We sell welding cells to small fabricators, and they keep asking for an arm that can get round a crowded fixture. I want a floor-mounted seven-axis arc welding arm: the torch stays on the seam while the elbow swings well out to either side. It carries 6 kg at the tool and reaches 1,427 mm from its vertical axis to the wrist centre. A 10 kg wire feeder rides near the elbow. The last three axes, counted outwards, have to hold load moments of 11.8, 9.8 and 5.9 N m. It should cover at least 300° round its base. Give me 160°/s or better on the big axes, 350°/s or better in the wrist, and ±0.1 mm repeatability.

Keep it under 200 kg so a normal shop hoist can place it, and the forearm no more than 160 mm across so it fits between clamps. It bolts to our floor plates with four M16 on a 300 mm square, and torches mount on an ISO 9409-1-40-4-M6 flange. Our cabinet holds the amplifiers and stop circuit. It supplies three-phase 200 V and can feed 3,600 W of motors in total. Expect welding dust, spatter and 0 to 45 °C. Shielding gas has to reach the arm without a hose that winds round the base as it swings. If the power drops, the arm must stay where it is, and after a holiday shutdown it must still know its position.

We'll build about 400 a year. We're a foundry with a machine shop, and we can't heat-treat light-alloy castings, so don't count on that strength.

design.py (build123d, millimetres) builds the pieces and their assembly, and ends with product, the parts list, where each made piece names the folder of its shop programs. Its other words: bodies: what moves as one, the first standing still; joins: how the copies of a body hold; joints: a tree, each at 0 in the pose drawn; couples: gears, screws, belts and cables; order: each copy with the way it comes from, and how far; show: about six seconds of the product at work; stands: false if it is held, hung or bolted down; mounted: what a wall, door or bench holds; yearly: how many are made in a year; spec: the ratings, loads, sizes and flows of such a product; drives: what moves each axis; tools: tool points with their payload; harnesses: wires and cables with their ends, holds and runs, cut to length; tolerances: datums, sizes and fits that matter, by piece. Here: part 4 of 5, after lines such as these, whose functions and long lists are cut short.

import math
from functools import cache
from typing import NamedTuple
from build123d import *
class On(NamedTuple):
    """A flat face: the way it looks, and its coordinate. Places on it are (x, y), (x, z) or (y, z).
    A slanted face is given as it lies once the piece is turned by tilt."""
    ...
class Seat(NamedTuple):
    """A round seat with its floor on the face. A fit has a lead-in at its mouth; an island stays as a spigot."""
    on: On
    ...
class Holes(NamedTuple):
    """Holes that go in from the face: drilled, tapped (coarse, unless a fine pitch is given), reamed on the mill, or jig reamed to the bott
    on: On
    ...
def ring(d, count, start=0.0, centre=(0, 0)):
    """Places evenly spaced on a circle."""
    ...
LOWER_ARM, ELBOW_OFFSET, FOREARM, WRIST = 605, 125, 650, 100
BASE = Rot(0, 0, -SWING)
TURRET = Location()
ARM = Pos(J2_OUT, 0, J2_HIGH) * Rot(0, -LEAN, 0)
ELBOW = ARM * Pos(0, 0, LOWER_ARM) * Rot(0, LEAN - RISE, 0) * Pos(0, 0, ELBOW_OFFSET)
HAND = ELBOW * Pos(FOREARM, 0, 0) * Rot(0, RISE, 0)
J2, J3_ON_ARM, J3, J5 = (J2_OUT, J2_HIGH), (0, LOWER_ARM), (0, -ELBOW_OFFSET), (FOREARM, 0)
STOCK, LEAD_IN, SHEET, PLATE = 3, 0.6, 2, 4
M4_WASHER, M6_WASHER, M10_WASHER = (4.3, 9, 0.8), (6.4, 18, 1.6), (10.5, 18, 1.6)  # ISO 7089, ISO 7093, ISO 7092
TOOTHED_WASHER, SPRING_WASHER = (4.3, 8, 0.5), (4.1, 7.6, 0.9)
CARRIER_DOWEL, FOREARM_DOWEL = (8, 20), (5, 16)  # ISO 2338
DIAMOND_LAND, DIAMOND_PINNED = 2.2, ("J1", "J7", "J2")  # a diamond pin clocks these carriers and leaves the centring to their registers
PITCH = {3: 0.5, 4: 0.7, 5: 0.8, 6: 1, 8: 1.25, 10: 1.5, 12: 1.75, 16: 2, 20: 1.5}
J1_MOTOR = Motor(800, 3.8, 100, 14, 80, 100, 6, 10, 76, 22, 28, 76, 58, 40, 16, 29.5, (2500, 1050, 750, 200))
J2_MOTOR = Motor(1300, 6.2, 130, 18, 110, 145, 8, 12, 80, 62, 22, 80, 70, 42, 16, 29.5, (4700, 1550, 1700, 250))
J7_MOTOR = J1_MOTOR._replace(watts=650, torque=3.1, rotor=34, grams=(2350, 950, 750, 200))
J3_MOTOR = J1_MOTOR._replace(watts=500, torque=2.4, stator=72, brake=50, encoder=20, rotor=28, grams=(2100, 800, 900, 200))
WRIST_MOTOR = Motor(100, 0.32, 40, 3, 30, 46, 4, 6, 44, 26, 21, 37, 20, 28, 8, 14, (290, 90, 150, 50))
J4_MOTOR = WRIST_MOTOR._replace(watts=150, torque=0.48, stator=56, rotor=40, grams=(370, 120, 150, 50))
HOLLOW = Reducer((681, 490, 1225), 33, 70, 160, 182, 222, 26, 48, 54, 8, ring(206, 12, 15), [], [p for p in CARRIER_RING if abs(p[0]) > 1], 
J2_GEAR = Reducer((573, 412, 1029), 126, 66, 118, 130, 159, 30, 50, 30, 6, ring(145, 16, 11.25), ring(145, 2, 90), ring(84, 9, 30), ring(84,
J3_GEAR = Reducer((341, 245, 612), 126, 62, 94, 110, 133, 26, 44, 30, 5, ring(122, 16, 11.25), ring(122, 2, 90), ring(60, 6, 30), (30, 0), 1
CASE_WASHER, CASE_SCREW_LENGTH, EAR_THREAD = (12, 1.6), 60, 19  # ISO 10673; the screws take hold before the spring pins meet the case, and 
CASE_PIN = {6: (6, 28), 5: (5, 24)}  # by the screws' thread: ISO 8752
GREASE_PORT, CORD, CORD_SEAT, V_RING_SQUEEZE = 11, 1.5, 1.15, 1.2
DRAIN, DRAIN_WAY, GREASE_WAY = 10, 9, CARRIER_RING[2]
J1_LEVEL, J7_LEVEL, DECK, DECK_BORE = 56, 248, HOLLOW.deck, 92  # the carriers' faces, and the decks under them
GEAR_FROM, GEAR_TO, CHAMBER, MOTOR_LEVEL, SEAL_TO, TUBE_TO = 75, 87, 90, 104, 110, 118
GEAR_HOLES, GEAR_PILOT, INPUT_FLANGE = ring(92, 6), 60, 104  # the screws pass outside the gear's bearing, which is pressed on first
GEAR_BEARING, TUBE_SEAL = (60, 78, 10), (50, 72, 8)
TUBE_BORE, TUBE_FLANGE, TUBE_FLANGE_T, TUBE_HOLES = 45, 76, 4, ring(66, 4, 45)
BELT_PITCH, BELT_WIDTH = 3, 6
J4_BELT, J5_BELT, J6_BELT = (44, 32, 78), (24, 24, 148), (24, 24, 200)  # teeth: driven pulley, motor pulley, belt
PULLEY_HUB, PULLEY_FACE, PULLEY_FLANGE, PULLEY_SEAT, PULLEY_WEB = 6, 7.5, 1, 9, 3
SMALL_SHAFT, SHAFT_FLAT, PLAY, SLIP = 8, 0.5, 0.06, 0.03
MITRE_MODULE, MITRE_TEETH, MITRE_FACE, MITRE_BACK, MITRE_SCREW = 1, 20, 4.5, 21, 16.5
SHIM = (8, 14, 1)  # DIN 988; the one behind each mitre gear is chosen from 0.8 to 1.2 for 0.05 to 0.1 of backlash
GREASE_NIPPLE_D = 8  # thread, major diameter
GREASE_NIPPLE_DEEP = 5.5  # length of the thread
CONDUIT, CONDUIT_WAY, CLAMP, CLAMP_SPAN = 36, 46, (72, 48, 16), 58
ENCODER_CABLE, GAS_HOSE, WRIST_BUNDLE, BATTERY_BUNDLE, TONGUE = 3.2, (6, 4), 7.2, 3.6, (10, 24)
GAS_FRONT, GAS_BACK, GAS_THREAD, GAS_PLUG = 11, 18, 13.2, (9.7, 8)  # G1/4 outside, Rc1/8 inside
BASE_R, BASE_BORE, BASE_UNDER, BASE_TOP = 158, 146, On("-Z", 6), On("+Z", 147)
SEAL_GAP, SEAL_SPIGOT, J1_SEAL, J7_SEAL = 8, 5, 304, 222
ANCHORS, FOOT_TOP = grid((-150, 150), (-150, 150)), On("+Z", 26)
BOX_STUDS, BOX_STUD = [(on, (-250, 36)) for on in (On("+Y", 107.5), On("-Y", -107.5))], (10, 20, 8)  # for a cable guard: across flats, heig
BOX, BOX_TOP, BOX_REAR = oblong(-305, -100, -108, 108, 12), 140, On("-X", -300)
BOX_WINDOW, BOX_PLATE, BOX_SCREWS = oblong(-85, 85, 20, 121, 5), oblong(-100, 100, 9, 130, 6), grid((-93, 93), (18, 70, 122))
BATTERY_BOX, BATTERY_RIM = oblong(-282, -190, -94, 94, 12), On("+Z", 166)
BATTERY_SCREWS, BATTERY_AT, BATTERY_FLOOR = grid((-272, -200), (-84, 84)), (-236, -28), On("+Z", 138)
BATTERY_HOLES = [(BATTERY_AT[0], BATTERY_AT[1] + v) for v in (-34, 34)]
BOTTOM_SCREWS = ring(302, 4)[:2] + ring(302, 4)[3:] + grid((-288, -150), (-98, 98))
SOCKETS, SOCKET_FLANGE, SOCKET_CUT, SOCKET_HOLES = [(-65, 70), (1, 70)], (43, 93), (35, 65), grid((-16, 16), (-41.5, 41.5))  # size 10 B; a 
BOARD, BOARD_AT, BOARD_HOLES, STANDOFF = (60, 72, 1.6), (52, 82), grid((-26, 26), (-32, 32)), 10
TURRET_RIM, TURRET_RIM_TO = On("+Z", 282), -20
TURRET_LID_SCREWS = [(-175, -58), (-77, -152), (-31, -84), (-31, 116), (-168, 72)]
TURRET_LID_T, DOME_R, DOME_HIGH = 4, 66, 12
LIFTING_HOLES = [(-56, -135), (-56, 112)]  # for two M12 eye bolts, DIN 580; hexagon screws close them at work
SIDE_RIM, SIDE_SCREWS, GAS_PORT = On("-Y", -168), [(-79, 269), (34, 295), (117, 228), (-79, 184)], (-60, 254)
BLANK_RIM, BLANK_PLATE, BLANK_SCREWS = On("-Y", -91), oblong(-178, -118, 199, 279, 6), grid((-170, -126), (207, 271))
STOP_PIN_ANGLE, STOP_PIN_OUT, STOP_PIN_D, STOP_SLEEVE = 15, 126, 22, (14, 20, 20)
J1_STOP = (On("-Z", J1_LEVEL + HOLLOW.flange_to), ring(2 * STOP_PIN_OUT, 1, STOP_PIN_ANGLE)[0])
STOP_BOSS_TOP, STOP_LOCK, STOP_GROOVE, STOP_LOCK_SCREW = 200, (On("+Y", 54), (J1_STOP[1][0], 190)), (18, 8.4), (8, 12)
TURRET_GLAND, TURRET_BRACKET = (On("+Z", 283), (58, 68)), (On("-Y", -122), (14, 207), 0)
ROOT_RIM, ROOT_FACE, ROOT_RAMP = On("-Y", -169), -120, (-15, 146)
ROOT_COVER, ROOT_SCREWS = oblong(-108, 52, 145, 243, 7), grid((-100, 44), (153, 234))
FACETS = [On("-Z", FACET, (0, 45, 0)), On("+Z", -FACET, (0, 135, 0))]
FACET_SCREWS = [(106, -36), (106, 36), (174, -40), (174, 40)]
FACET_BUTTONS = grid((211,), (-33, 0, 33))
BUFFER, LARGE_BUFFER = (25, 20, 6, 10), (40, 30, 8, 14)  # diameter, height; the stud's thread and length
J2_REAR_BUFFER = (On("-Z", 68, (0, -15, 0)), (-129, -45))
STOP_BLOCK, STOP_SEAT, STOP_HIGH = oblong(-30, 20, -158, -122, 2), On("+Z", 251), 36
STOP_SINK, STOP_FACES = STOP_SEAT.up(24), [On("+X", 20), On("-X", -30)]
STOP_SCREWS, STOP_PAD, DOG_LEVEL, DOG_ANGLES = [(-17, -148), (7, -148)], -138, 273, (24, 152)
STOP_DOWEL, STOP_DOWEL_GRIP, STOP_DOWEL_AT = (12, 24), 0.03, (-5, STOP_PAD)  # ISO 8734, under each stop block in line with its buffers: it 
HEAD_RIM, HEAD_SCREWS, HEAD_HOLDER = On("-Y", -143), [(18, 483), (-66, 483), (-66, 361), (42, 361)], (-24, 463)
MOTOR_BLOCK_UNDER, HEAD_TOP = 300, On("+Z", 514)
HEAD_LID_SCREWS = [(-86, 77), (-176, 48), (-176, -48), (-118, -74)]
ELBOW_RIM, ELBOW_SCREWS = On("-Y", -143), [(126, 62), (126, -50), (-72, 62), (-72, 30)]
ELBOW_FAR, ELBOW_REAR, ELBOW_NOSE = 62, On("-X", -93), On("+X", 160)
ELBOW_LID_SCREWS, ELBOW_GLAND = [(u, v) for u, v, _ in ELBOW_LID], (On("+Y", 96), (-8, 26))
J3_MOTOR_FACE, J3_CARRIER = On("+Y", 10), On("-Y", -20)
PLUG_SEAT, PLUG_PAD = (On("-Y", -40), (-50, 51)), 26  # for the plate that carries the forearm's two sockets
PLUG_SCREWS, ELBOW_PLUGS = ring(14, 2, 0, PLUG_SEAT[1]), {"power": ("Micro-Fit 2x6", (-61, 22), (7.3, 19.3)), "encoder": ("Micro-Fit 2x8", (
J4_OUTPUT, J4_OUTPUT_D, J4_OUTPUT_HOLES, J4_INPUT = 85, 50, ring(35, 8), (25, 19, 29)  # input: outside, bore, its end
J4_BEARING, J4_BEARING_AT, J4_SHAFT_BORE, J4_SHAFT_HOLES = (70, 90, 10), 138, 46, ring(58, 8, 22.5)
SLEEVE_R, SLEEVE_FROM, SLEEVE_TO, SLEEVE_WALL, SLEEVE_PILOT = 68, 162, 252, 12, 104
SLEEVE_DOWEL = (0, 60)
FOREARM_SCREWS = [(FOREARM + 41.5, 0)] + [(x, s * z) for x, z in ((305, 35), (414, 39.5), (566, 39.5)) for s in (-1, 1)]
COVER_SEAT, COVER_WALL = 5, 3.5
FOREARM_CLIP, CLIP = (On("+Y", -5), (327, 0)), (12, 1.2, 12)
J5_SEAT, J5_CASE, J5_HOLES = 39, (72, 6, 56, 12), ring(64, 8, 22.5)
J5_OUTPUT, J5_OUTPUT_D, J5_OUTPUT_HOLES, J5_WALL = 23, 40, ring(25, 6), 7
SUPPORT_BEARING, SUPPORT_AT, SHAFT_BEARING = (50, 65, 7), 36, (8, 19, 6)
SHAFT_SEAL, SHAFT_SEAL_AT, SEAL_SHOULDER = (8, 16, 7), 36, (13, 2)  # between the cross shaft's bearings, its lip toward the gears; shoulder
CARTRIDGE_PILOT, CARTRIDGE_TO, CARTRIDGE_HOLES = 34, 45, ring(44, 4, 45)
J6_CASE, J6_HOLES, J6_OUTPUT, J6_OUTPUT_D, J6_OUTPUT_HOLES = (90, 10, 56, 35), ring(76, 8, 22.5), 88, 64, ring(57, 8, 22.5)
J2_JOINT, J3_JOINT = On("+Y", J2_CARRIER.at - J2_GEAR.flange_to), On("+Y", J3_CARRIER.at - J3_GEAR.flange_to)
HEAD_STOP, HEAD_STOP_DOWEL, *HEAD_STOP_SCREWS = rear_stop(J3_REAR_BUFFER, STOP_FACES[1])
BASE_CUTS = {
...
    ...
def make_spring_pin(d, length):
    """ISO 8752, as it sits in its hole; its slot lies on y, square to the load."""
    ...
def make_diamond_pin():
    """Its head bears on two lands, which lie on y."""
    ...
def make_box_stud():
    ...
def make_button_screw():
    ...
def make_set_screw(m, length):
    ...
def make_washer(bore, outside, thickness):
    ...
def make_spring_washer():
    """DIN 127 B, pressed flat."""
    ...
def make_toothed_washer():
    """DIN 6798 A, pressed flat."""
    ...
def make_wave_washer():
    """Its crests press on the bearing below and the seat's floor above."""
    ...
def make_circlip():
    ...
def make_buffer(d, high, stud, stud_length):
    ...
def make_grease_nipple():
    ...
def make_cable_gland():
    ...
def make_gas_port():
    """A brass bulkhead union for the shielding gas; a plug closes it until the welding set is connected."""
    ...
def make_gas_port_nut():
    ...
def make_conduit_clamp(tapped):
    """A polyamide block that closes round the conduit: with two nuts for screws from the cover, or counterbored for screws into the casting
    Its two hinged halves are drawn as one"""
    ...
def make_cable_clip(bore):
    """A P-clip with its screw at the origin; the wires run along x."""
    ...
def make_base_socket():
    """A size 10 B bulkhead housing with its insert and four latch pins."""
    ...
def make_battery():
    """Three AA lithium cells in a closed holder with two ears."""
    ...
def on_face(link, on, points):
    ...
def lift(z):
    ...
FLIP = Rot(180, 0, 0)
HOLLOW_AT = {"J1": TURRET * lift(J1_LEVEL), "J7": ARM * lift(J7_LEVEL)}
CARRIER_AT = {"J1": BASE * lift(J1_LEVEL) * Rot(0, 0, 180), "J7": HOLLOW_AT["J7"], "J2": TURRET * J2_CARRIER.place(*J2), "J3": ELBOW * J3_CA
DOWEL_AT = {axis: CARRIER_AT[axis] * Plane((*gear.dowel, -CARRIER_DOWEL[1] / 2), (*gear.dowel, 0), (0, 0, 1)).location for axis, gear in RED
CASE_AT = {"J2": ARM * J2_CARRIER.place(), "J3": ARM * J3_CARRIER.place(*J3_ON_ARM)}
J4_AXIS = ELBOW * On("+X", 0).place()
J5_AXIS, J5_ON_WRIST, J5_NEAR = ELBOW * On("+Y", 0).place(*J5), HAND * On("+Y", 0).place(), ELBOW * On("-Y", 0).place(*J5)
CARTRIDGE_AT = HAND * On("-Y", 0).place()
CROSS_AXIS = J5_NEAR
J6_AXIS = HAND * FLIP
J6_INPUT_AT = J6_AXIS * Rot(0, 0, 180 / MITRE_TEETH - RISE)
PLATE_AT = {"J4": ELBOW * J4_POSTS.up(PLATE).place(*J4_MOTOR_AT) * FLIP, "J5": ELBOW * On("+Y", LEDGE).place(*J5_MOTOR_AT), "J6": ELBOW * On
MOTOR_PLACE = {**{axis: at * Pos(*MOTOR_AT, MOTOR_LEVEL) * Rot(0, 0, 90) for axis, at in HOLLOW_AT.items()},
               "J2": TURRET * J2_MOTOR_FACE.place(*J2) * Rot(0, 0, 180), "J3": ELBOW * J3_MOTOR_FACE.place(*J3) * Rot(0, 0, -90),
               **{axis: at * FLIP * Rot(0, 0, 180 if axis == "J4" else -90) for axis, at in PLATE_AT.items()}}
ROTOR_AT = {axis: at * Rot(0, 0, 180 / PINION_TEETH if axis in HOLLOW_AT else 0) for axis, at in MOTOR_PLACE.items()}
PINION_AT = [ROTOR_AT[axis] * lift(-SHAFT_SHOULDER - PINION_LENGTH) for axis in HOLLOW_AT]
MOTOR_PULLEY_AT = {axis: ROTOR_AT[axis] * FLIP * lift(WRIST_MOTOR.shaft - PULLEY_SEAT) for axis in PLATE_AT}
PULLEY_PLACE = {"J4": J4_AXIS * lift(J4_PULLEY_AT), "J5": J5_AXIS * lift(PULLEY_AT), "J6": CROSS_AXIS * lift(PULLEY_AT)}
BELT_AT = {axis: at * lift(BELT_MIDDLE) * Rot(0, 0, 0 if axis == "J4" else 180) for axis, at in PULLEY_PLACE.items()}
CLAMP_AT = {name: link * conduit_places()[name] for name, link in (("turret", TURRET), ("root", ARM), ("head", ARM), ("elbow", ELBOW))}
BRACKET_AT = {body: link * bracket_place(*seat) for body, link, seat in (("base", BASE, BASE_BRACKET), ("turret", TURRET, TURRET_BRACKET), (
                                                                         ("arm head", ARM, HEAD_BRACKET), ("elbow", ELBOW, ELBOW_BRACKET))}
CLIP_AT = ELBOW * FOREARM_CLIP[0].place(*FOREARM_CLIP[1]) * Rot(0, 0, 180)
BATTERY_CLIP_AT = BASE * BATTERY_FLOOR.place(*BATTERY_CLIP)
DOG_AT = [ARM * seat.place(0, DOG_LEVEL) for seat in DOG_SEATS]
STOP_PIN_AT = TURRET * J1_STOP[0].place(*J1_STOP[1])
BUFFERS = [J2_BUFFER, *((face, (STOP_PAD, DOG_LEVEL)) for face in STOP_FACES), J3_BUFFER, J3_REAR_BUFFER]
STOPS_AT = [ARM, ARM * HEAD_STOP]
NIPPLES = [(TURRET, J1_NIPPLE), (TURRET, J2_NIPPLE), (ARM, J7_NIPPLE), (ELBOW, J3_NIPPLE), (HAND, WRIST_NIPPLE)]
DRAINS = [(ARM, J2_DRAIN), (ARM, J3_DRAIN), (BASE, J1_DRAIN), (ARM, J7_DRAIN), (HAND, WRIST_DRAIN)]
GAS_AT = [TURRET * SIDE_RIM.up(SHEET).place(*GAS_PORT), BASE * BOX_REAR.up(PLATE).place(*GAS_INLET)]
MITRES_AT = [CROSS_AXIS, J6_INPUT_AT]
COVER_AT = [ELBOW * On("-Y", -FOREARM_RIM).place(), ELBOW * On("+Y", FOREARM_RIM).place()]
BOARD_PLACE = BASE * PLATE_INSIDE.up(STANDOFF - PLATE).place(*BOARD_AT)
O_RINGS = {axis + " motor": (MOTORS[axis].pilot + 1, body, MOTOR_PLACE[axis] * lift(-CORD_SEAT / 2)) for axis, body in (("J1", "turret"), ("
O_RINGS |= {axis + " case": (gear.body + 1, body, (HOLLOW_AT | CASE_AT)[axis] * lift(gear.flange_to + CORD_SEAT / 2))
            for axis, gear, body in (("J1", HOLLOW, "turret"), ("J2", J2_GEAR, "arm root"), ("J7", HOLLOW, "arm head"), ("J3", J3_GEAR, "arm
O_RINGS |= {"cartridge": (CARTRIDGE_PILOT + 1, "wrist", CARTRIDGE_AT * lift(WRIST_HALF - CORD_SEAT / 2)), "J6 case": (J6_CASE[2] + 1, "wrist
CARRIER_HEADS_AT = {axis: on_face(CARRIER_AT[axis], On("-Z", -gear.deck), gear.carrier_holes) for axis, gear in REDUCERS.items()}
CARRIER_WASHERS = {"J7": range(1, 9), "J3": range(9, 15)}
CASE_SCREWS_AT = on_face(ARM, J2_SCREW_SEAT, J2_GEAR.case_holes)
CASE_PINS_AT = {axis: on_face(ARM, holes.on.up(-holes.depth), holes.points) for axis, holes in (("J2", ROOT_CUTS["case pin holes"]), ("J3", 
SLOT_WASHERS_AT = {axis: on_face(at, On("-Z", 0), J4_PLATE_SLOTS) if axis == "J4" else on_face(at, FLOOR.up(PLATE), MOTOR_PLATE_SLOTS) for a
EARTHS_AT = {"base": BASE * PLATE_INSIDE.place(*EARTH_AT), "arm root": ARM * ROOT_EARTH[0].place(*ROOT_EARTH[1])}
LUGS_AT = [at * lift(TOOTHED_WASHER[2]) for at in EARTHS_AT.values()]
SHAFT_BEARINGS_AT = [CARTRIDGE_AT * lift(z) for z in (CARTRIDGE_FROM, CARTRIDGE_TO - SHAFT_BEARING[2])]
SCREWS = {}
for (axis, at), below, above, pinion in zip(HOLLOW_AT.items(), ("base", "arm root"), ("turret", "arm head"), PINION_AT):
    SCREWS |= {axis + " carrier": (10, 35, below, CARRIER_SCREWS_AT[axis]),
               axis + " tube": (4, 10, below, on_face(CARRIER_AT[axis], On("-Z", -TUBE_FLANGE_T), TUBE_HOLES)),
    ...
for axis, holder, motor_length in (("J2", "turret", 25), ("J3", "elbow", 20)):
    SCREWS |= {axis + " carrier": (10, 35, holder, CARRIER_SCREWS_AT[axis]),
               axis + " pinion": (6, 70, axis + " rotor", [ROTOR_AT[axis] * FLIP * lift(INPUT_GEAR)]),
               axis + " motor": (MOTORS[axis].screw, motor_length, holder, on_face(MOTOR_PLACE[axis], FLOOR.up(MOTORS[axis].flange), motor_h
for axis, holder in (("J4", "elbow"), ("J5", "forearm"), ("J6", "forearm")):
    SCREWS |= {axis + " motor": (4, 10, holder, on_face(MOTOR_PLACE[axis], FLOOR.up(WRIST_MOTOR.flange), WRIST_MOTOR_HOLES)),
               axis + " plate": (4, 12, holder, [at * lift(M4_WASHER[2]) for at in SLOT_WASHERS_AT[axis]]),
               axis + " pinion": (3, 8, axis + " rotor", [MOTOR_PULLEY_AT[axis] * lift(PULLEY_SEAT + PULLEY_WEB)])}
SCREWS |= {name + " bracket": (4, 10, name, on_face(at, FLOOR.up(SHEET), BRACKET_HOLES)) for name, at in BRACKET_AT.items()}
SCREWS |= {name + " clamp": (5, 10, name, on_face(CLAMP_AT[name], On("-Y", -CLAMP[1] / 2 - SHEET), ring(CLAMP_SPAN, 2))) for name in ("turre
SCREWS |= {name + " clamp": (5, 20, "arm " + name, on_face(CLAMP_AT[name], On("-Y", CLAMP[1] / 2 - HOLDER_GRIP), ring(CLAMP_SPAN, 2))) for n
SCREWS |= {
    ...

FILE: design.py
    "J7 stop": (8, 40, "arm root", on_face(ARM, STOP_SINK, STOP_SCREWS)),
    "J3 stop": (8, 40, "arm head", on_face(ARM * HEAD_STOP, STOP_SINK, STOP_SCREWS)),
    "sockets": (4, 10, "base", on_face(BASE, BOX_REAR.up(PLATE + 5), SOCKET_SCREWS)),
    "battery clip": (4, 10, "base", [BATTERY_CLIP_AT * lift(2 * CLIP[1])]),
    "Encoder board-1": (3, 8, "base", on_face(BOARD_PLACE, FLOOR.up(BOARD[2]), BOARD_HOLES)),
    "Encoder battery-1": (4, 8, "base", on_face(BASE, BATTERY_FLOOR.up(SHEET), BATTERY_HOLES)),
    "Battery lid-1": (5, 10, "base", on_face(BASE, BATTERY_RIM.up(SHEET), BATTERY_SCREWS)),
    "Connector plate-1": (5, 12, "base", on_face(BASE, BOX_REAR.up(PLATE), BOX_SCREWS)),
    "Turret cover-1": (5, 12, "turret", on_face(TURRET, TURRET_RIM.up(TURRET_LID_T), TURRET_LID_SCREWS)),
    "Turret side cover-1": (5, 10, "turret", on_face(TURRET, SIDE_RIM.up(SHEET), SIDE_SCREWS)),

    "Blanking plate-1": (5, 10, "turret", on_face(TURRET, BLANK_RIM.up(SHEET), BLANK_SCREWS)),
    "Root side cover-1": (5, 10, "arm root", on_face(ARM, ROOT_RIM.up(SHEET), ROOT_SCREWS)),
    "Root window cover-1": (5, 10, "arm root", on_face(ARM, FACETS[0].up(SHEET), FACET_SCREWS)),
    "Root window cover-2": (5, 10, "arm root", on_face(ARM, FACETS[1].up(SHEET), FACET_SCREWS)),
    "Head side cover-1": (5, 10, "arm head", on_face(ARM, HEAD_RIM.up(SHEET), HEAD_SCREWS)),
    "Head top cover-1": (5, 10, "arm head", on_face(ARM, HEAD_TOP.up(SHEET), HEAD_LID_SCREWS)),
    "Elbow side cover-1": (5, 10, "elbow", on_face(ELBOW, ELBOW_RIM.up(SHEET), ELBOW_SCREWS)),
    "Elbow rear cover-1": (5, 10, "elbow", on_face(ELBOW, ELBOW_REAR.up(SHEET), ELBOW_LID_SCREWS)),
    "Plug plate-1": (4, 10, "elbow", on_face(ELBOW, PLUG_SEAT[0].up(SHEET), PLUG_SCREWS)),
    "Forearm cover-1": (4, 12, "forearm", on_face(COVER_AT[0], FLOOR.up(COVER_SEAT), FOREARM_SCREWS)),
    "Forearm cover-2": (4, 12, "forearm", on_face(COVER_AT[1], FLOOR.up(COVER_SEAT), FOREARM_SCREWS)),
}


def o_rings(bore):
    return [place * make_o_ring(bore) for size, _, place in O_RINGS.values() if size == bore]


def o_ring(seat):
    """The name of the O-ring in a seat."""
    bore = O_RINGS[seat][0]
    return f"O-ring {bore}-{[name for name in O_RINGS if O_RINGS[name][0] == bore].index(seat) + 1}"


def cap_screws(m, length):
    return [place * make_cap_screw(m, length) for size in SCREWS.values() if size[:2] == (m, length) for place in size[3]]


def screw_name(m, length):
    """Thread lock holds every screw, and seals those that reach a gear chamber. It is kept off the battery's ABS holder, which it would crack."""
    return f"Cap screw M{m}x{length}" + ", thread lock" * ((m, length) != (4, 8))


def screws(group):
    """The names of the copies in a group of cap screws."""
    m, length, _, places = SCREWS[group]
    earlier = list(SCREWS.values())[:list(SCREWS).index(group)]
    first = 1 + sum(len(size[3]) for size in earlier if size[:2] == (m, length))
    return [f"{screw_name(m, length)}-{first + k}" for k in range(len(places))]


if __name__ == "__main__":
    assembly = Compound(children=[
        BASE * make_base(),  # Base-1
        TURRET * make_turret(),  # Turret-1
        ARM * make_arm_root(),  # Arm root-1
        ARM * make_arm_head(),  # Arm head-1
        ELBOW * make_elbow_housing(),  # Elbow housing-1
        J4_AXIS * lift(SLEEVE_FROM) * make_forearm_sleeve(),  # Forearm sleeve-1
        ELBOW * make_forearm(),  # Forearm-1
        HAND * make_wrist_body(),  # Wrist body-1
        TURRET * lift(TURRET_RIM.at) * make_turret_cover(),  # Turret cover-1
        *[at * make_forearm_cover() for at in COVER_AT],  # Forearm cover
        TURRET * SIDE_RIM.lay(SHEET) * make_turret_side_cover(),  # Turret side cover-1
        TURRET * BLANK_RIM.lay(SHEET) * make_blanking_plate(),  # Blanking plate-1
        ARM * ROOT_RIM.lay(SHEET) * make_root_side_cover(),  # Root side cover-1
        ARM * HEAD_RIM.lay(SHEET) * make_head_side_cover(),  # Head side cover-1
        ARM * HEAD_TOP.lay(SHEET) * make_head_top_cover(),  # Head top cover-1
        ELBOW * ELBOW_RIM.lay(SHEET) * make_elbow_side_cover(),  # Elbow side cover-1
        ELBOW * ELBOW_REAR.lay(SHEET) * make_elbow_rear_cover(),  # Elbow rear cover-1
        BASE * BATTERY_RIM.lay(SHEET) * make_battery_lid(),  # Battery lid-1
        BASE * BASE_UNDER.lay(SHEET) * make_base_bottom_cover(),  # Base bottom cover-1
        *[ARM * facet.lay(SHEET) * make_root_window_cover() for facet in FACETS],  # Root window cover
        BASE * BOX_REAR.lay(PLATE) * make_connector_plate(),  # Connector plate-1
        PLATE_AT["J4"] * make_j4_motor_plate(),  # J4 motor plate-1
        *[PLATE_AT[axis] * make_wrist_motor_plate() for axis in ("J5", "J6")],  # Wrist motor plate
        *[at * make_cable_bracket() for at in BRACKET_AT.values()],  # Cable bracket
        ELBOW * PLUG_SEAT[0].lay(SHEET) * make_plug_plate(),  # Plug plate-1
        BOARD_PLACE * make_encoder_board(),  # Encoder board-1
        *[at * lift(GEAR_FROM) * make_centre_gear() for at in HOLLOW_AT.values()],  # Centre gear
        *[at * make_motor_pinion() for at in PINION_AT],  # Motor pinion
        *[CARRIER_AT[axis] * make_cable_tube() for axis in HOLLOW_AT],  # Cable tube
        *[CARRIER_AT[axis] * make_tube_liner() for axis in HOLLOW_AT],  # Tube liner
        J4_AXIS * make_j4_shaft(),  # J4 shaft-1
        J4_AXIS * make_j4_guard_tube(),  # J4 guard tube-1
        CARTRIDGE_AT * make_bevel_cartridge(),  # Bevel cartridge-1
        CROSS_AXIS * make_cross_shaft(),  # Cross shaft-1
        J6_AXIS * lift(J6_OUTPUT) * make_tool_flange(),  # Tool flange-1
        *[at * make_stop_dog() for at in DOG_AT],  # Stop dog
        STOP_PIN_AT * make_stop_pin(),  # Stop pin-1
        *[at * make_stop_block() for at in STOPS_AT],  # Stop block
        MOTOR_PLACE["J1"] * make_motor_stator(J1_MOTOR),  # J1 motor stator-1
        MOTOR_PLACE["J1"] * make_motor_brake(J1_MOTOR),  # J1 motor brake-1
        MOTOR_PLACE["J1"] * make_motor_encoder(J1_MOTOR),  # J1 motor encoder-1
        ROTOR_AT["J1"] * make_motor_rotor(J1_MOTOR),  # J1 motor rotor-1
        MOTOR_PLACE["J2"] * make_motor_stator(J2_MOTOR),  # J2 motor stator-1
        MOTOR_PLACE["J2"] * make_motor_brake(J2_MOTOR),  # J2 motor brake-1
        MOTOR_PLACE["J2"] * make_motor_encoder(J2_MOTOR),  # J2 motor encoder-1
        ROTOR_AT["J2"] * make_motor_rotor(J2_MOTOR),  # J2 motor rotor-1
        MOTOR_PLACE["J7"] * make_motor_stator(J7_MOTOR),  # J7 motor stator-1
        MOTOR_PLACE["J7"] * make_motor_brake(J7_MOTOR),  # J7 motor brake-1
        MOTOR_PLACE["J7"] * make_motor_encoder(J7_MOTOR),  # J7 motor encoder-1
        ROTOR_AT["J7"] * make_motor_rotor(J7_MOTOR),  # J7 motor rotor-1
        MOTOR_PLACE["J3"] * make_motor_stator(J3_MOTOR),  # J3 motor stator-1
        MOTOR_PLACE["J3"] * make_motor_brake(J3_MOTOR),  # J3 motor brake-1
        MOTOR_PLACE["J3"] * make_motor_encoder(J3_MOTOR),  # J3 motor encoder-1
        ROTOR_AT["J3"] * make_motor_rotor(J3_MOTOR),  # J3 motor rotor-1
        MOTOR_PLACE["J4"] * make_motor_stator(J4_MOTOR),  # J4 motor stator-1
        MOTOR_PLACE["J4"] * make_motor_brake(J4_MOTOR),  # J4 motor brake-1
        MOTOR_PLACE["J4"] * make_motor_encoder(J4_MOTOR),  # J4 motor encoder-1
        ROTOR_AT["J4"] * make_motor_rotor(J4_MOTOR),  # J4 motor rotor-1
        *[MOTOR_PLACE[axis] * make_motor_stator(WRIST_MOTOR) for axis in ("J5", "J6")],  # Wrist motor stator
        *[MOTOR_PLACE[axis] * make_motor_brake(WRIST_MOTOR) for axis in ("J5", "J6")],  # Wrist motor brake
        *[MOTOR_PLACE[axis] * make_motor_encoder(WRIST_MOTOR) for axis in ("J5", "J6")],  # Wrist motor encoder
        *[ROTOR_AT[axis] * make_motor_rotor(WRIST_MOTOR) for axis in ("J5", "J6")],  # Wrist motor rotor
        *[ROTOR_AT[axis] * make_key() for axis in ("J1", "J7", "J2", "J3")],  # Shaft key
        *[at * make_reducer_case(HOLLOW) for at in HOLLOW_AT.values()],  # Hollow reducer case
        *[CARRIER_AT[axis] * make_reducer_carrier(HOLLOW) for axis in HOLLOW_AT],  # Hollow reducer carrier
        *[at * make_hollow_reducer_input() for at in HOLLOW_AT.values()],  # Hollow reducer input
        CASE_AT["J2"] * make_reducer_case(J2_GEAR),  # J2 reducer case-1
        CARRIER_AT["J2"] * make_reducer_carrier(J2_GEAR),  # J2 reducer carrier-1
        ROTOR_AT["J2"] * make_input_gear(),  # J2 reducer input-1
        CASE_AT["J3"] * make_reducer_case(J3_GEAR),  # J3 reducer case-1
        CARRIER_AT["J3"] * make_reducer_carrier(J3_GEAR),  # J3 reducer carrier-1
        ROTOR_AT["J3"] * make_input_gear(),  # J3 reducer input-1
        J4_AXIS * make_j4_reducer_case(),  # J4 reducer case-1
        J4_AXIS * make_j4_reducer_output(),  # J4 reducer output-1
        J4_AXIS * make_j4_wave_generator(),  # J4 wave generator-1
        J5_AXIS * make_j5_reducer_case(),  # J5 reducer case-1
        J5_ON_WRIST * make_j5_reducer_output(),  # J5 reducer output-1
        J5_AXIS * make_j5_wave_generator(),  # J5 wave generator-1
        J6_AXIS * make_j6_reducer_case(),  # J6 reducer case-1
        J6_AXIS * make_j6_reducer_output(),  # J6 reducer output-1
        J6_INPUT_AT * make_j6_wave_generator(),  # J6 wave generator-1
        PULLEY_PLACE["J4"] * make_pulley(J4_BELT[0]),  # J4 pulley-1
        MOTOR_PULLEY_AT["J4"] * make_pulley(J4_BELT[1]),  # J4 motor pulley-1
        *[at[axis] * make_pulley(J6_BELT[0]) for axis in ("J5", "J6") for at in (PULLEY_PLACE, MOTOR_PULLEY_AT)],  # Wrist pulley
        BELT_AT["J4"] * make_belt(J4_BELT),  # J4 belt-1
        BELT_AT["J5"] * make_belt(J5_BELT),  # J5 belt-1
        BELT_AT["J6"] * make_belt(J6_BELT),  # J6 belt-1
        *[at * make_mitre_gear() for at in MITRES_AT],  # Mitre gear
        *[at * make_mitre_key() for at in MITRES_AT],  # Mitre key
        *[at * lift(CHAMBER) * make_bearing_outer(GEAR_BEARING) for at in HOLLOW_AT.values()],  # Gear bearing outer ring
        J4_AXIS * lift(J4_BEARING_AT) * make_bearing_outer(J4_BEARING),  # J4 bearing outer ring-1
        J5_NEAR * lift(SUPPORT_AT) * make_bearing_outer(SUPPORT_BEARING),  # J5 bearing outer ring-1
        *[at * make_bearing_outer(SHAFT_BEARING) for at in SHAFT_BEARINGS_AT],  # Shaft bearing outer ring
        *[at * lift(CHAMBER) * make_bearing_inner(GEAR_BEARING) for at in HOLLOW_AT.values()],  # Gear bearing inner ring
        J4_AXIS * lift(J4_BEARING_AT) * make_bearing_inner(J4_BEARING),  # J4 bearing inner ring-1
        J5_NEAR * lift(SUPPORT_AT) * make_bearing_inner(SUPPORT_BEARING),  # J5 bearing inner ring-1
        *[at * make_bearing_inner(SHAFT_BEARING) for at in SHAFT_BEARINGS_AT],  # Shaft bearing inner ring
        *[at * lift(SEAL_TO) * FLIP * make_lip_seal(TUBE_SEAL) for at in HOLLOW_AT.values()],  # Tube lip seal
        J4_AXIS * lift(J4_BEARING_AT + 2 * J4_BEARING[2]) * FLIP * make_lip_seal(J4_BEARING),  # J4 lip seal-1
        CARTRIDGE_AT * lift(SHAFT_SEAL_AT) * FLIP * make_lip_seal(SHAFT_SEAL),  # Cross shaft lip seal-1
        *o_rings(35),  # O-ring 35
        *o_rings(57),  # O-ring 57
        *o_rings(81),  # O-ring 81
        *o_rings(111),  # O-ring 111
        *o_rings(131),  # O-ring 131
        *o_rings(183),  # O-ring 183
        BASE * lift(BASE_TOP.at) * make_dust_seal(J1_SEAL),  # J1 dust seal-1
        ARM * lift(STOP_SEAT.at) * make_dust_seal(J7_SEAL),  # J7 dust seal-1
        *[ARM * on.place(*at) * make_buffer(*BUFFER) for on, at in BUFFERS],  # Stop buffer
        ARM * J2_REAR_BUFFER[0].place(*J2_REAR_BUFFER[1]) * make_buffer(*LARGE_BUFFER),  # Large stop buffer-1
        STOP_PIN_AT * lift(STOP_PIN_NECK) * make_washer(*STOP_SLEEVE),  # Stop sleeve-1
        *[link * on.place(*at) * make_grease_nipple() for link, (on, at) in NIPPLES],  # Grease nipple
        *[link * on.place(*at) * make_set_screw(DRAIN, 8) for link, (on, at) in DRAINS],  # Drain plug
        *[link * on.place(*at) * make_cable_gland() for link, (on, at) in ((TURRET, TURRET_GLAND), (ELBOW, ELBOW_GLAND))],  # Cable gland
        *[at * make_gas_port() for at in GAS_AT],  # Gas port
        *[at * lift(-wall) * FLIP * make_gas_port_nut() for at, wall in zip(GAS_AT, (SHEET, PLATE))],  # Gas port nut
        *[at * lift(GAS_FRONT) * make_set_screw(*GAS_PLUG) for at in GAS_AT],  # Gas plug
        *[BASE * on.place(*at) * make_box_stud() for on, at in BOX_STUDS],  # Guard stud
        *[CLAMP_AT[name] * make_conduit_clamp(True) for name in ("turret", "elbow")],  # Conduit clamp
        *[CLAMP_AT[name] * make_conduit_clamp(False) for name in ("root", "head")],  # Conduit holder
        CLIP_AT * make_cable_clip(WRIST_BUNDLE),  # Cable clip-1
        BATTERY_CLIP_AT * make_cable_clip(BATTERY_BUNDLE),  # Battery lead clip-1
        BASE * BOX_REAR.up(PLATE).place(*SOCKETS[0]) * make_base_socket(),  # Power socket-1
        BASE * BOX_REAR.up(PLATE).place(*SOCKETS[1]) * make_base_socket(),  # Signal socket-1
        BASE * BATTERY_FLOOR.place(*BATTERY_AT) * make_battery(),  # Encoder battery-1
        *[at * make_washer(3, STANDOFF_D, STANDOFF) for at in on_face(BOARD_PLACE, FLOOR.up(-STANDOFF), BOARD_HOLES)],  # Board standoff
        *[at * make_toothed_washer() for at in EARTHS_AT.values()],  # Earth toothed washer
        *[at * make_washer(*M4_WASHER) for at in LUGS_AT],  # Earth washer
        *[at * lift(M4_WASHER[2]) * make_spring_washer() for at in LUGS_AT],  # Earth spring washer
        *[at * lift(M4_WASHER[2] + SPRING_WASHER[2]) * make_cap_screw(4, 10) for at in LUGS_AT],  # Earth screw
        *[at * make_washer(*M4_WASHER) for places in SLOT_WASHERS_AT.values() for at in places],  # Slot washer
        *[at * make_washer(*SHIM) for at in (CROSS_AXIS * lift(CARTRIDGE_TO), *(gear * lift(MITRE_BACK) for gear in MITRES_AT))],  # Shim ring
        *[CARRIER_AT[axis] * lift(LINER_GROOVE_AT) * make_circlip() for axis in HOLLOW_AT],  # Liner circlip
        *[at * lift(CHAMBER + GEAR_BEARING[2]) * make_wave_washer() for at in HOLLOW_AT.values()],  # Wave washer
        *[at * FLIP * make_washer(*M6_WASHER) for at in PINION_AT],  # Pinion washer
        STOP_PIN_AT * lift(STOP_PIN_TIP) * make_washer(*M6_WASHER),  # Stop washer-1
        *[at * make_washer(*M10_WASHER) for axis in CARRIER_WASHERS for at in CARRIER_HEADS_AT[axis]],  # Carrier washer
        *[at * make_case_screw() for at in CASE_SCREWS_AT],  # J2 case screw with washer, thread lock
        *[at * make_spring_pin(*CASE_PIN[J2_GEAR.case_screw]) for at in CASE_PINS_AT["J2"]],  # J2 case pin
        *[at * make_spring_pin(*CASE_PIN[J3_GEAR.case_screw]) for at in CASE_PINS_AT["J3"]],  # J3 case pin
        *[at * STOP_SEAT.up(-STOP_DOWEL[1] / 2).place(*STOP_DOWEL_AT) * make_dowel(*STOP_DOWEL) for at in STOPS_AT],  # Stop dowel
        *[DOWEL_AT[axis] * make_diamond_pin() for axis in DIAMOND_PINNED],  # Diamond pin
        DOWEL_AT["J3"] * make_dowel(*CARRIER_DOWEL),  # Carrier dowel-1
        J4_AXIS * Pos(*SLEEVE_DOWEL, SLEEVE_TO - FOREARM_DOWEL[1] / 2) * make_dowel(*FOREARM_DOWEL),  # Forearm dowel-1
        *[at * make_hexagon_screw() for at in on_face(TURRET, TURRET_RIM.up(TURRET_LID_T), LIFTING_HOLES)],  # Hexagon screw
        *[at * make_washer(17, 30, 3) for at in on_face(BASE, FOOT_TOP, ANCHORS)],  # Anchor washer
        *[at * make_anchor_bolt() for at in on_face(BASE, FOOT_TOP.up(3), ANCHORS)],  # Anchor bolt
        *[at * make_button_screw() for at in on_face(BASE, BASE_UNDER.up(SHEET), BOTTOM_SCREWS)],  # Button screw
        *[at * make_button_screw() for facet in FACETS for at in on_face(ARM, facet.up(SHEET), FACET_BUTTONS)],  # Button screw
        *[PULLEY_PLACE["J4"] * On(way, J4_INPUT[0] / 2 + 4).place(0, PULLEY_HUB / 2) * make_set_screw(3, 4) for way in ("+X", "+Y")],  # Set screw, thread lock
        *[at * KEY_SEAT.on.up(KEY_SEAT.rise + 4).place(0, MITRE_SCREW) * make_set_screw(3, 4) for at in MITRES_AT],  # Set screw, thread lock
        TURRET * On("+Y", J1_STOP[1][1] + STOP_GROOVE[0] / 2 + STOP_LOCK_SCREW[1]).place(*STOP_LOCK[1]) * make_set_screw(*STOP_LOCK_SCREW),  # Stop set screw, thread lock-1
        *cap_screws(3, 8),  # Cap screw M3x8, thread lock
        *cap_screws(3, 12),  # Cap screw M3x12, thread lock
        *cap_screws(3, 16),  # Cap screw M3x16, thread lock
        *cap_screws(3, 20),  # Cap screw M3x20, thread lock
        *cap_screws(4, 8),  # Cap screw M4x8
        *cap_screws(4, 10),  # Cap screw M4x10, thread lock
        *cap_screws(4, 12),  # Cap screw M4x12, thread lock
        *cap_screws(5, 6),  # Cap screw M5x6, thread lock
        *cap_screws(5, 10),  # Cap screw M5x10, thread lock
        *cap_screws(5, 12),  # Cap screw M5x12, thread lock
        *cap_screws(5, 16),  # Cap screw M5x16, thread lock
        *cap_screws(5, 20),  # Cap screw M5x20, thread lock
        *cap_screws(5, 35),  # Cap screw M5x35, thread lock
        *cap_screws(6, 10),  # Cap screw M6x10, thread lock
        *cap_screws(6, 12),  # Cap screw M6x12, thread lock
        *cap_screws(6, 20),  # Cap screw M6x20, thread lock
        *cap_screws(6, 25),  # Cap screw M6x25, thread lock
        *cap_screws(6, 70),  # Cap screw M6x70, thread lock
        *cap_screws(8, 25),  # Cap screw M8x25, thread lock
        *cap_screws(8, 40),  # Cap screw M8x40, thread lock
        *cap_screws(10, 35),  # Cap screw M10x35, thread lock
    ])


# ================================================================ pieces
WHITE, BLACK = "#e4e8d0 paint", "black paint"


def made(material, finish, *names):
    return {name: {"folder": name.lower().replace(" ", "_"), "material": material, "finish": finish} for name in names}


def bought(name, material, finish, grams, *threads):
    return {"bought": name, "material": material, "finish": finish, "grams": grams, **({"threads": [t for group in threads for t in group]} if threads else {})}


def thread(d, points, low, high, on=FLOOR, male=False, pitch=None):
    return [{"male": male, "d": d, "pitch": pitch or PITCH[d], "from": on.up(low).place(*p).position, "to": on.up(high).place(*p).position} for p in points]


def motor_pieces(name, motor):
    small = motor.small
    brake = {WRIST_MOTOR: 0.32, J4_MOTOR: 0.48, J3_MOTOR: 3, J2_MOTOR: 13}.get(motor, 6)
    unit = (f"AC servo motor 200 V {motor.watts} W, {motor.torque} N m, {6000 if small else 5000} rpm at most, {motor.side} mm flange, {'short flatted shaft' if small else 'keyed shaft with oil seal'}, "
            f"with 24 V holding brake {brake} N m and 17 bit absolute encoder")
    return {name + " motor stator": bought(unit, "steel", BLACK, motor.grams[0]),
            name + " motor rotor": bought(unit, "steel", "steel", motor.grams[1], thread(3 if small else 6, CENTRE, -motor.shaft, (7 if small else 16) - motor.shaft)),
            name + " motor brake": bought(unit, "steel", BLACK, motor.grams[2]),
            name + " motor encoder": bought(unit, "aluminium", BLACK, motor.grams[3])}

def reducer_pieces(name, gear):
    hollow, (slow, fast, peak) = gear is HOLLOW, gear.torque
    unit = f"cycloidal reducer{', hollow' if hollow else ''}, {gear.ratio} to 1, {slow} N m at 5 rpm, {fast} at 15 rpm, {peak} peak, with angular contact main bearings and seals"
    return {name + " reducer case": bought(unit, "steel", "blackened steel", gear.grams[0], *([thread(gear.case_screw, gear.case_holes, gear.flange_to, gear.flange_from)] if gear is J2_GEAR else [])),
            name + " reducer carrier": bought(unit, "steel", "steel", gear.grams[1], thread(10, gear.carrier_holes, 0, 22), thread(4, TUBE_HOLES if hollow else [], 0, 8)),
            name + " reducer input": bought(unit, "steel", "steel", gear.grams[2], *([thread(5, GEAR_HOLES, GEAR_FROM, GEAR_FROM - 8)] if hollow else []))}


def case_screw_piece():
    m, (d, thick) = J2_GEAR.case_screw, CASE_WASHER
    screw = f"socket head cap screw M{m}x{CASE_SCREW_LENGTH}, class 10.9, with captive hardened washer {d} x {thick}, ISO 10644"
    return bought(screw, "steel", "blackened steel", 15, thread(m, CENTRE, -2, thick - CASE_SCREW_LENGTH, male=True))


def case_pin_piece(gear, grams):
    return bought("slotted spring pin ISO 8752 {} x {}, heavy duty".format(*CASE_PIN[gear.case_screw]), "spring steel", "blackened steel", grams)


def bearing_pieces(name, unit, grams):
    return {f"{name} bearing {part} ring": bought(unit, "bearing steel", "ground steel", grams / 2) for part in ("outer", "inner")}


def pulley_piece(teeth, *threads):
    return bought(f"timing pulley HTD 3M, {teeth} teeth, 6 mm belt, {'bore 25' if threads else 'D bore 8'}", "aluminium", "aluminium", round(0.7 * teeth), *threads)


def taper_plug(size, d, length, pitch):
    return bought(f"taper screw plug DIN906 {size}, with thread sealant", "steel", "blackened steel", 4, [t | {"taper": "1:16"} for t in thread(d, CENTRE, 0, -length, male=True, pitch=pitch)])


def belt_piece(teeth):
    return bought(f"timing belt HTD 3M, 3 mm pitch, 6 wide, endless, {teeth[2] * BELT_PITCH} long, {teeth[2]} teeth", "rubber", "black rubber", round(0.04 * teeth[2])) | {"flexible": True}


CENTRE = [(0, 0)]
J4_UNIT = "strain wave reducer, hollow unit 17 with crossed roller bearing, 50 to 1, 16 N m, bore 19"
J5_UNIT = "strain wave reducer, flat unit 17 with input shaft and crossed roller bearing, 80 to 1, 15 N m"
J6_UNIT = "strain wave reducer, flanged unit 17 with input shaft and crossed roller bearing, 50 to 1, 16 N m"
PIECES = {
    **made("cast iron", WHITE, "Base"),
    **made("ductile iron", WHITE, "Turret"),
    **made("aluminium A356", WHITE, "Arm root", "Arm head", "Elbow housing", "Forearm sleeve", "Forearm", "Wrist body", "Turret cover", "Forearm cover"),
    **made("steel DC01", WHITE, "Turret side cover", "Blanking plate", "Root side cover", "Root window cover", "Head side cover", "Head top cover", "Elbow side cover",
           "Elbow rear cover", "Battery lid", "Base bottom cover"),
    **made("steel DC01", "zinc steel", "Connector plate", "J4 motor plate", "Wrist motor plate", "Cable bracket", "Plug plate"),
    **made("acetal (POM)", "white plastic", "Tube liner"),
    **made("FR4", "green plastic", "Encoder board"),
    **made("case-hardening steel 16MnCr5", "steel", "Centre gear", "Motor pinion"),
    **made("steel C45", "steel", "Cable tube", "J4 guard tube", "Bevel cartridge"),
    **made("alloy steel 42CrMo4", "steel", "J4 shaft", "Cross shaft"),
    **made("steel C45", "blackened steel", "Tool flange", "Stop block"),
    **made("alloy steel 42CrMo4", "blackened steel", "Stop pin"),
    **made("steel C45", WHITE, "Stop dog"),
    **motor_pieces("J1", J1_MOTOR), **motor_pieces("J2", J2_MOTOR), **motor_pieces("J7", J7_MOTOR), **motor_pieces("J3", J3_MOTOR),
    **motor_pieces("J4", J4_MOTOR), **motor_pieces("Wrist", WRIST_MOTOR),
    **reducer_pieces("Hollow", HOLLOW), **reducer_pieces("J2", J2_GEAR), **reducer_pieces("J3", J3_GEAR),
    "J2 case screw with washer, thread lock": case_screw_piece(), "J2 case pin": case_pin_piece(J2_GEAR, 3.8), "J3 case pin": case_pin_piece(J3_GEAR, 2.3),
    "J4 reducer case": bought(J4_UNIT, "steel", "steel", 480),
    "J4 reducer output": bought(J4_UNIT, "steel", "steel", 300, thread(4, J4_OUTPUT_HOLES, J4_OUTPUT, J4_OUTPUT - 8)),
    "J4 wave generator": bought(J4_UNIT, "steel", "steel", 120),
    "J5 reducer case": bought(J5_UNIT, "steel", "steel", 270),
    "J5 reducer output": bought(J5_UNIT, "steel", "steel", 110, thread(4, J5_OUTPUT_HOLES, J5_OUTPUT, J5_OUTPUT + 7)),
    "J5 wave generator": bought(J5_UNIT, "steel", "steel", 60, thread(3, CENTRE, CROSS_SHAFT_TO, CROSS_SHAFT_TO - 6)),
    "J6 reducer case": bought(J6_UNIT, "steel", "blackened steel", 600),
    "J6 reducer output": bought(J6_UNIT, "steel", "blackened steel", 330, thread(3, J6_OUTPUT_HOLES, J6_OUTPUT, J6_OUTPUT - 5.2)),
    "J6 wave generator": bought(J6_UNIT, "steel", "steel", 80),
    "J4 pulley": pulley_piece(J4_BELT[0], *(thread(3, [(0, PULLEY_HUB / 2)], 17.5, 12.5, On(way, 0)) for way in ("+X", "+Y"))),
    "J4 motor pulley": pulley_piece(J4_BELT[1]), "Wrist pulley": pulley_piece(J6_BELT[0]),
    "J4 belt": belt_piece(J4_BELT), "J5 belt": belt_piece(J5_BELT), "J6 belt": belt_piece(J6_BELT),
    "Mitre gear": bought("stock mitre bevel gear, module 1, 20 teeth, bore 8 with keyway, case hardened", "steel", "steel", 16, thread(3, [(0, MITRE_SCREW)], 8, 5, On("+X", 0))),
    **bearing_pieces("Gear", "deep groove ball bearing 6812 C3, 60 x 78 x 10", 104),
    **bearing_pieces("J4", "deep groove ball bearing 6814 C3, 70 x 90 x 10", 134),
    **bearing_pieces("J5", "sealed deep groove ball bearing 6810-2RS C3, 50 x 65 x 7", 52),
    **bearing_pieces("Shaft", "sealed ball bearing 8 x 19 x 6, 698-2RS C3", 7),
    "Tube lip seal": bought("rotary shaft seal 50 x 72 x 8, type A, nbr", "rubber", "black rubber", 37),
    "Cross shaft lip seal": bought("rotary shaft seal 8 x 16 x 7, type A, fkm", "rubber FKM", "black rubber", 2),
    "J4 lip seal": bought("rotary shaft seal 70 x 90 x 10, type A, nbr", "rubber", "black rubber", 55),
    **{f"O-ring {bore}": {"bought": f"ORING {bore}x{CORD}", "material": "rubber NBR"} for bore, _, _ in O_RINGS.values()},
    "J1 dust seal": bought("V-ring dust seal, slim, nbr, stretched from 295 onto 304", "rubber", "black rubber", 32),
    "J7 dust seal": bought("V-ring dust seal, slim, nbr, stretched from 215 onto 222", "rubber", "black rubber", 24),
    "Stop buffer": bought("urethane buffer 25 x 20 with M6 stud", "polyurethane rubber", "#d8cf78 plastic", 18, thread(BUFFER[2], CENTRE, 0, -BUFFER[3], male=True)),
    "Large stop buffer": bought("urethane buffer 40 x 30 with M8 stud", "polyurethane rubber", "#d8cf78 plastic", 65, thread(LARGE_BUFFER[2], CENTRE, 0, -LARGE_BUFFER[3], male=True)),
    "Stop sleeve": bought("urethane buffer bush 14 x 20 x 20, 90 Shore A", "polyurethane rubber", "#d8cf78 plastic", 4),
    "Grease nipple": bought("grease nipple M8x1, DIN 71412 A, straight", "zinc steel", "zinc steel", 4.4, thread(GREASE_NIPPLE_D, CENTRE, -GREASE_NIPPLE_DEEP, 0, male=True, pitch=1)),
    "Cable gland": bought("cable gland M20 x 1.5", "PA6", "black plastic", 12, thread(20, CENTRE, 0, -8, male=True)),
    "Gas port": bought("brass bulkhead union G1/4, from Rc1/8 to a 6 mm push-in fitting", "brass", "brass", 36,
                       thread(GAS_THREAD, CENTRE, 0, -10, male=True, pitch=1.337), thread(GAS_PLUG[0], CENTRE, GAS_FRONT, 1, pitch=0.907)),
    "Gas plug": taper_plug("R1/8", *GAS_PLUG, 0.907),
    "Guard stud": bought("hexagon spacer M6 x 20, male and female, steel", "steel", "blackened steel", 13, thread(6, CENTRE, 0, -BOX_STUD[2], male=True), thread(6, CENTRE, BOX_STUD[1], BOX_STUD[1] / 2)),
    "Gas port nut": bought("hex lock nut G1/4, 17 across flats, 4 high", "brass", "brass", 4, thread(GAS_THREAD, CENTRE, 0, 4, pitch=1.337)),
    "Conduit clamp": bought("hinged conduit clamp, for 36 mm, with two M5 nuts", "PA6", "black plastic", 38, thread(5, ring(CLAMP_SPAN, 2), 0, -12, On("-Y", -CLAMP[1] / 2))),
    "Conduit holder": bought("hinged conduit holder, for 36 mm, with steel sleeves round two M5 screws", "PA6", "black plastic", 34),
    "Cable clip": bought("cable P-clip 8 mm, for M4", "PA6", "black plastic", 1),
    "Battery lead clip": bought("cable P-clip 4 mm, for M4", "PA6", "black plastic", 0.6),
    "Power socket": bought("heavy-duty bulkhead connector 10 B, 42 contacts and earth, 250 V 10 A, code A", "aluminium", "grey paint", 190),
    "Signal socket": bought("heavy-duty bulkhead connector 10 B, 42 gold contacts, code B", "aluminium", "grey paint", 190),
    "Encoder battery": bought("lithium thionyl chloride primary battery pack 3.6 V 7.2 Ah, fused, with lead and JST SM plug", "ABS", "black plastic", 75),
    "Liner circlip": bought("shaft circlip DIN 471 45 x 1.75, groove 42.5 x 1.85", "spring steel", "blackened steel", 7.5) | {"flexible": True},
    "Wave washer": bought("wave spring washer for ball bearings, 72 x 77.5 x 0.5, six waves, 3 high free, 80 N/mm", "spring steel", "blackened steel", 2.5) | {"flexible": True},
    "Shaft key": bought("parallel key DIN 6885 A 5 x 5 x 18", "steel", "steel", 3),
    "Mitre key": bought("parallel key DIN 6885 A 2 x 2 x 8", "steel", "steel", 0.25),
    **{name: bought("large washer ISO 7093 M6", "steel", "zinc steel", 3) for name in ("Pinion washer", "Stop washer")},
    "Carrier washer": bought("hardened washer ISO 7092 M10, 300 HV", "steel", "blackened steel", 2),
    "Diamond pin": bought("diamond locating pin, hardened, shank 8 p6 x 10, head 8 e7 x 10", "steel", "steel", 7),
    "Carrier dowel": {"bought": "ISO2338 {}x{}".format(*CARRIER_DOWEL)},
    "Stop dowel": bought("hardened dowel pin ISO 8734 {} m6 x {}".format(*STOP_DOWEL), "steel", "ground steel", 21),
    "Forearm dowel": {"bought": "ISO2338 {}x{}".format(*FOREARM_DOWEL)},
    "Hexagon screw": {"bought": "ISO4017 M12x20", "finish": "zinc steel"},
    "Board standoff": {"bought": f"STANDOFF M3x{STANDOFF}"},
    "Earth toothed washer": bought("serrated lock washer M4, DIN 6798 A, zinc plated", "spring steel", "zinc steel", 0.1),
    "Earth washer": {"bought": "ISO7089 M4"},
    "Earth spring washer": bought("spring lock washer M4, DIN 127 B, 4.1 x 7.6 x 0.9", "spring steel", "zinc steel", 0.2),
    "Earth screw": {"bought": "ISO4762 M4x10", "finish": "zinc steel"},
    "Slot washer": {"bought": "ISO7089 M4"},
    "Shim ring": bought("shim ring 8 x 14 x 1, steel, DIN 988", "steel", "steel", 0.8),
    "Anchor washer": {"bought": "ISO7089 M16"},
    "Button screw": {"bought": "ISO7380 M4x10", "finish": "zinc steel"},
    "Set screw, thread lock": {"bought": "ISO4026 M3x4"},
    "Stop set screw, thread lock": {"bought": "ISO4026 M{}x{}".format(*STOP_LOCK_SCREW)},
    "Drain plug": taper_plug("M10x1", DRAIN, 8, 1),
    **{screw_name(m, length): {"bought": f"ISO4762 M{m}x{length}", "finish": "blackened steel"} for m, length, _, _ in SCREWS.values()},
    "Anchor bolt": bought("floor anchor bolt M16 with socket head, drawn down to the floor", "steel", "zinc steel", 120, thread(16, CENTRE, -11, -FOOT_TOP.at - 3, male=True)),
}


def in_seat(seat, out=0):
    return (seat.on.up(max(seat.rise / 2, seat.rise - 3)).place(*seat.points[0]) * Pos(out, 0)).position


def casting_tolerances(cuts, face, point, register, *more, zone=0.05, pin_zone=None):
    """Datum A is the face that the casting is bolted on by, and B its register; every other seat and each dowel hole is placed from them."""
    seats = [{"at": in_seat(cut), "d": cut.d, "size": "H7", **({} if title == register else {"position": zone})} for title, cut in cuts.items() if isinstance(cut, Seat) and cut.fit]
    pins = [{"at": cut.on.up(-cut.depth / 2).place(*p).position, "d": cut.d, "size": "H7", **({} if "zero" in title else {"position": pin_zone or zone})}
            for title, cut in cuts.items() if isinstance(cut, Holes) and cut.kind == "reamed" for p in cut.points]
    return {"general": "ISO 2768-mK", "datums": [face.place(*point).position, in_seat(cuts[register], cuts[register].d / 2)], "features": [*seats, *pins, *more]}


def turned_fits(size, *steps):
    """Journals and bores that are turned in line; their play or interference is in the size as drawn."""
    return [{"at": [0, 0, (low + high) / 2], "d": d, "size": size, "position": 0.03} for d, low, high in steps]


SLEEVE_SEATS = {"shaft seat": Seat(On("-Z", 3), J4_BEARING[0], 3, fit=True), "forearm seat": Seat(On("+Z", SLEEVE_LENGTH - 5), SLEEVE_PILOT, 5, fit=True)}
TOLERANCES = {
    "Base": casting_tolerances(BASE_CUTS, On("+Z", J1_LEVEL), (74, 0), "carrier seat"),
    "Turret": casting_tolerances(TURRET_CUTS, TURRET_CUTS["reducer face"].on, (0, 103), "reducer seat", zone=0.08),
    "Arm root": casting_tolerances(ROOT_CUTS, J2_JOINT, (74, 0), "case seat", zone=0.08),
    "Arm head": casting_tolerances(HEAD_CUTS, HEAD_CUTS["skirt"].on, (0, 103), "reducer seat", zone=0.08),
    "Elbow housing": casting_tolerances(ELBOW_CUTS, J3_CARRIER, (42, J3[1]), "carrier seat", pin_zone=0.04),
    "Forearm sleeve": casting_tolerances(SLEEVE_CUTS | SLEEVE_SEATS, SLEEVE_SEATS["shaft seat"].on, (29, 0), "shaft seat"),
    "Forearm": casting_tolerances(FOREARM_CUTS, On("+Y", J5_SEAT), (FOREARM + 32, 0), "reducer seat", {"at": [SLEEVE_TO - 1.5, 0, 0], "d": SLEEVE_PILOT - PLAY, "size": "js7"}),
    "Wrist body": casting_tolerances(WRIST_CUTS, On("+Y", J5_OUTPUT), (0, 0), "output seat"),
    **{name: {"general": "ISO 2768-fH", "features": features} for name, features in (
        ("Centre gear", turned_fits("js5", CENTRE_GEAR.outside[2]) + turned_fits("H7", CENTRE_GEAR.inside[0])),
        ("Motor pinion", turned_fits("H7", *PINION.inside)),
        ("Cable tube", turned_fits("js7", CABLE_TUBE.outside[1]) + turned_fits("h8", CABLE_TUBE.outside[2])),
        ("J4 shaft", turned_fits("js6", J4_SHAFT.outside[1]) + turned_fits("H7", J4_SHAFT.inside[0])),
        ("J4 guard tube", turned_fits("js8", J4_GUARD_TUBE.outside[1])),
        ("Bevel cartridge", turned_fits("js6", *CARTRIDGE.outside[:2]) + turned_fits("JS6", CARTRIDGE.inside[0], CARTRIDGE.inside[-1]) + turned_fits("H8", CARTRIDGE.inside[1])),
        ("Cross shaft", turned_fits("js5", *CROSS_SHAFT.outside)),
        ("Tool flange", turned_fits("h8", TOOL_FLANGE.outside[1]) + turned_fits("H7", *TOOL_FLANGE.inside)),
        ("Stop pin", turned_fits("js7", STOP_PIN.outside[2])),
        ("Stop dog", turned_fits("js8", *STOP_DOG.outside)))},
}


# ================================================================ bodies, joints and drives
def copies(name, *numbers):
    return [f"{name}-{k}" for k in numbers]


def first(*names):
    return [name + "-1" for name in names]


def motor_part(axis, part):
    return {"J5": f"Wrist motor {part}-1", "J6": f"Wrist motor {part}-2"}.get(axis, f"{axis} motor {part}-1")


def motor_body(*axes):
    return [motor_part(axis, part) for axis in axes for part in ("stator", "brake", "encoder")]


def carrier_washers(axis):
    return copies("Carrier washer", *CARRIER_WASHERS[axis])


def case_pins(axis):
    return copies(axis + " case pin", 1, 2)


def spot(place, x=0, y=0, z=0):
    return [round(c, 3) for c in (place * Pos(x, y, z)).position]


def heading(place, x=0, y=0, z=0):
    return [round(c, 6) for c in ((place * Pos(x, y, z)).position - place.position).normalized()]


def hinge(name, on, moves, place, travel=None):
    return {"name": name, "type": "hinge", "on": on, "moves": moves, "at": spot(place), "axis": heading(place, z=1), **({"range": travel} if travel else {})}


DRIVEN_PULLEY = {"J4": "J4 pulley-1", "J5": "Wrist pulley-1", "J6": "Wrist pulley-3"}
MOTOR_PULLEY = {"J4": "J4 motor pulley-1", "J5": "Wrist pulley-2", "J6": "Wrist pulley-4"}
SLOT_WASHERS = {"J4": copies("Slot washer", 1, 2), "J5": copies("Slot washer", 3, 4, 5, 6), "J6": copies("Slot washer", 7, 8, 9, 10)}
BUTTONS = copies("Button screw", *range(1, len(BOTTOM_SCREWS) + 2 * len(FACET_BUTTONS) + 1))
BOTTOM_BUTTONS, WINDOW_BUTTONS = BUTTONS[:len(BOTTOM_SCREWS)], [BUTTONS[len(BOTTOM_SCREWS):-len(FACET_BUTTONS)], BUTTONS[-len(FACET_BUTTONS):]]
CASE_SCREWS = copies("J2 case screw with washer, thread lock", *range(1, len(CASE_SCREWS_AT) + 1))
BRACKETS = {body: f"Cable bracket-{k}" for k, body in enumerate(BRACKET_AT, 1)}
EARTH_PIECES = ("Earth toothed washer", "Earth washer", "Earth spring washer", "Earth screw")
BODIES = {
    "base": first("Base", "Hollow reducer carrier", "Cable tube"),
    "turret": first("Turret", "Turret cover", "Turret side cover", "Blanking plate", "Hollow reducer case", "Gear bearing outer ring", "Tube lip seal", "J2 reducer carrier",
                    "Wave washer", "Stop pin", "Stop sleeve", "Stop washer", "Stop set screw, thread lock", "Cable gland", "Gas port", "Gas port nut", "Gas plug", "Conduit clamp")
    + ["Diamond pin-3", *copies("Grease nipple", 1, 2), *copies("Hexagon screw", 1, 2), *motor_body("J1", "J2")],
    "arm root": first("Arm root", "J2 reducer case", "Root side cover", "Stop block", "J7 dust seal", "Conduit holder") + WINDOW_BUTTONS[0] + WINDOW_BUTTONS[1] + carrier_washers("J7")
    + ["Hollow reducer carrier-2", "Diamond pin-2", "Cable tube-2", "Tube liner-2", "Liner circlip-2", "Stop dowel-1", "Large stop buffer-1", *(name + "-2" for name in EARTH_PIECES)]
    + [*copies("Root window cover", 1, 2), *copies("Stop buffer", 1, 2, 3), *copies("Drain plug", 1, 4)],
    "arm head": first("Arm head", "J3 reducer case", "Head side cover", "Head top cover") + motor_body("J7")
    + ["Hollow reducer case-2", "Gear bearing outer ring-2", "Wave washer-2", "Tube lip seal-2", "Stop block-2", "Stop dowel-2", "Grease nipple-3", "Drain plug-2", "Conduit holder-2"]
    + [*copies("Stop dog", 1, 2), *copies("Stop buffer", 4, 5)],
    "elbow": first("Elbow housing", "J3 reducer carrier", "Elbow side cover", "Elbow rear cover", "J4 reducer case", "J4 motor plate", "J4 belt", "J4 bearing outer ring", "J4 lip seal", "Plug plate")
    + ["Grease nipple-4", "Cable gland-2", "Conduit clamp-2", "Carrier dowel-1", *carrier_washers("J3"), *motor_body("J3", "J4")],
    "forearm": first("Forearm", "Forearm sleeve", "J4 shaft", "J4 guard tube", "J4 reducer output", "J4 bearing inner ring", "J5 reducer case", "J5 bearing outer ring", "J5 belt", "J6 belt")
    + ["Cable clip-1", "Forearm dowel-1", *copies("Forearm cover", 1, 2), *copies("Wrist motor plate", 1, 2), *motor_body("J5", "J6")],
    "wrist": first("Wrist body", "J5 reducer output", "Bevel cartridge", "J5 bearing inner ring", "J6 reducer case", "Cross shaft lip seal")
    + ["Grease nipple-5", "Drain plug-5", *copies("Shaft bearing outer ring", 1, 2)],
    "flange": first("Tool flange", "J6 reducer output"),
    **{axis + " input": [f"{name}-{k}" for name in ("Centre gear", "Hollow reducer input", "Gear bearing inner ring")] for k, axis in enumerate(HOLLOW_AT, 1)},
    **{axis + " rotor": [motor_part(axis, "rotor"), *(f"{name}-{k}" for name in ("Motor pinion", "Shaft key", "Pinion washer"))] for k, axis in enumerate(HOLLOW_AT, 1)},
    **{axis + " rotor": [motor_part(axis, "rotor"), axis + " reducer input-1", f"Shaft key-{k}"] for k, axis in enumerate(CASE_AT, 3)},
    **{axis + " rotor": [motor_part(axis, "rotor"), pulley] for axis, pulley in MOTOR_PULLEY.items()},
    "J4 input": first("J4 wave generator", "J4 pulley") + copies("Set screw, thread lock", 1, 2),
    "J5 input": ["J5 wave generator-1", DRIVEN_PULLEY["J5"]],
    "cross shaft": first("Cross shaft", "Mitre gear", "Mitre key") + [DRIVEN_PULLEY["J6"], "Set screw, thread lock-3", *copies("Shim ring", 1, 2), *copies("Shaft bearing inner ring", 1, 2)],
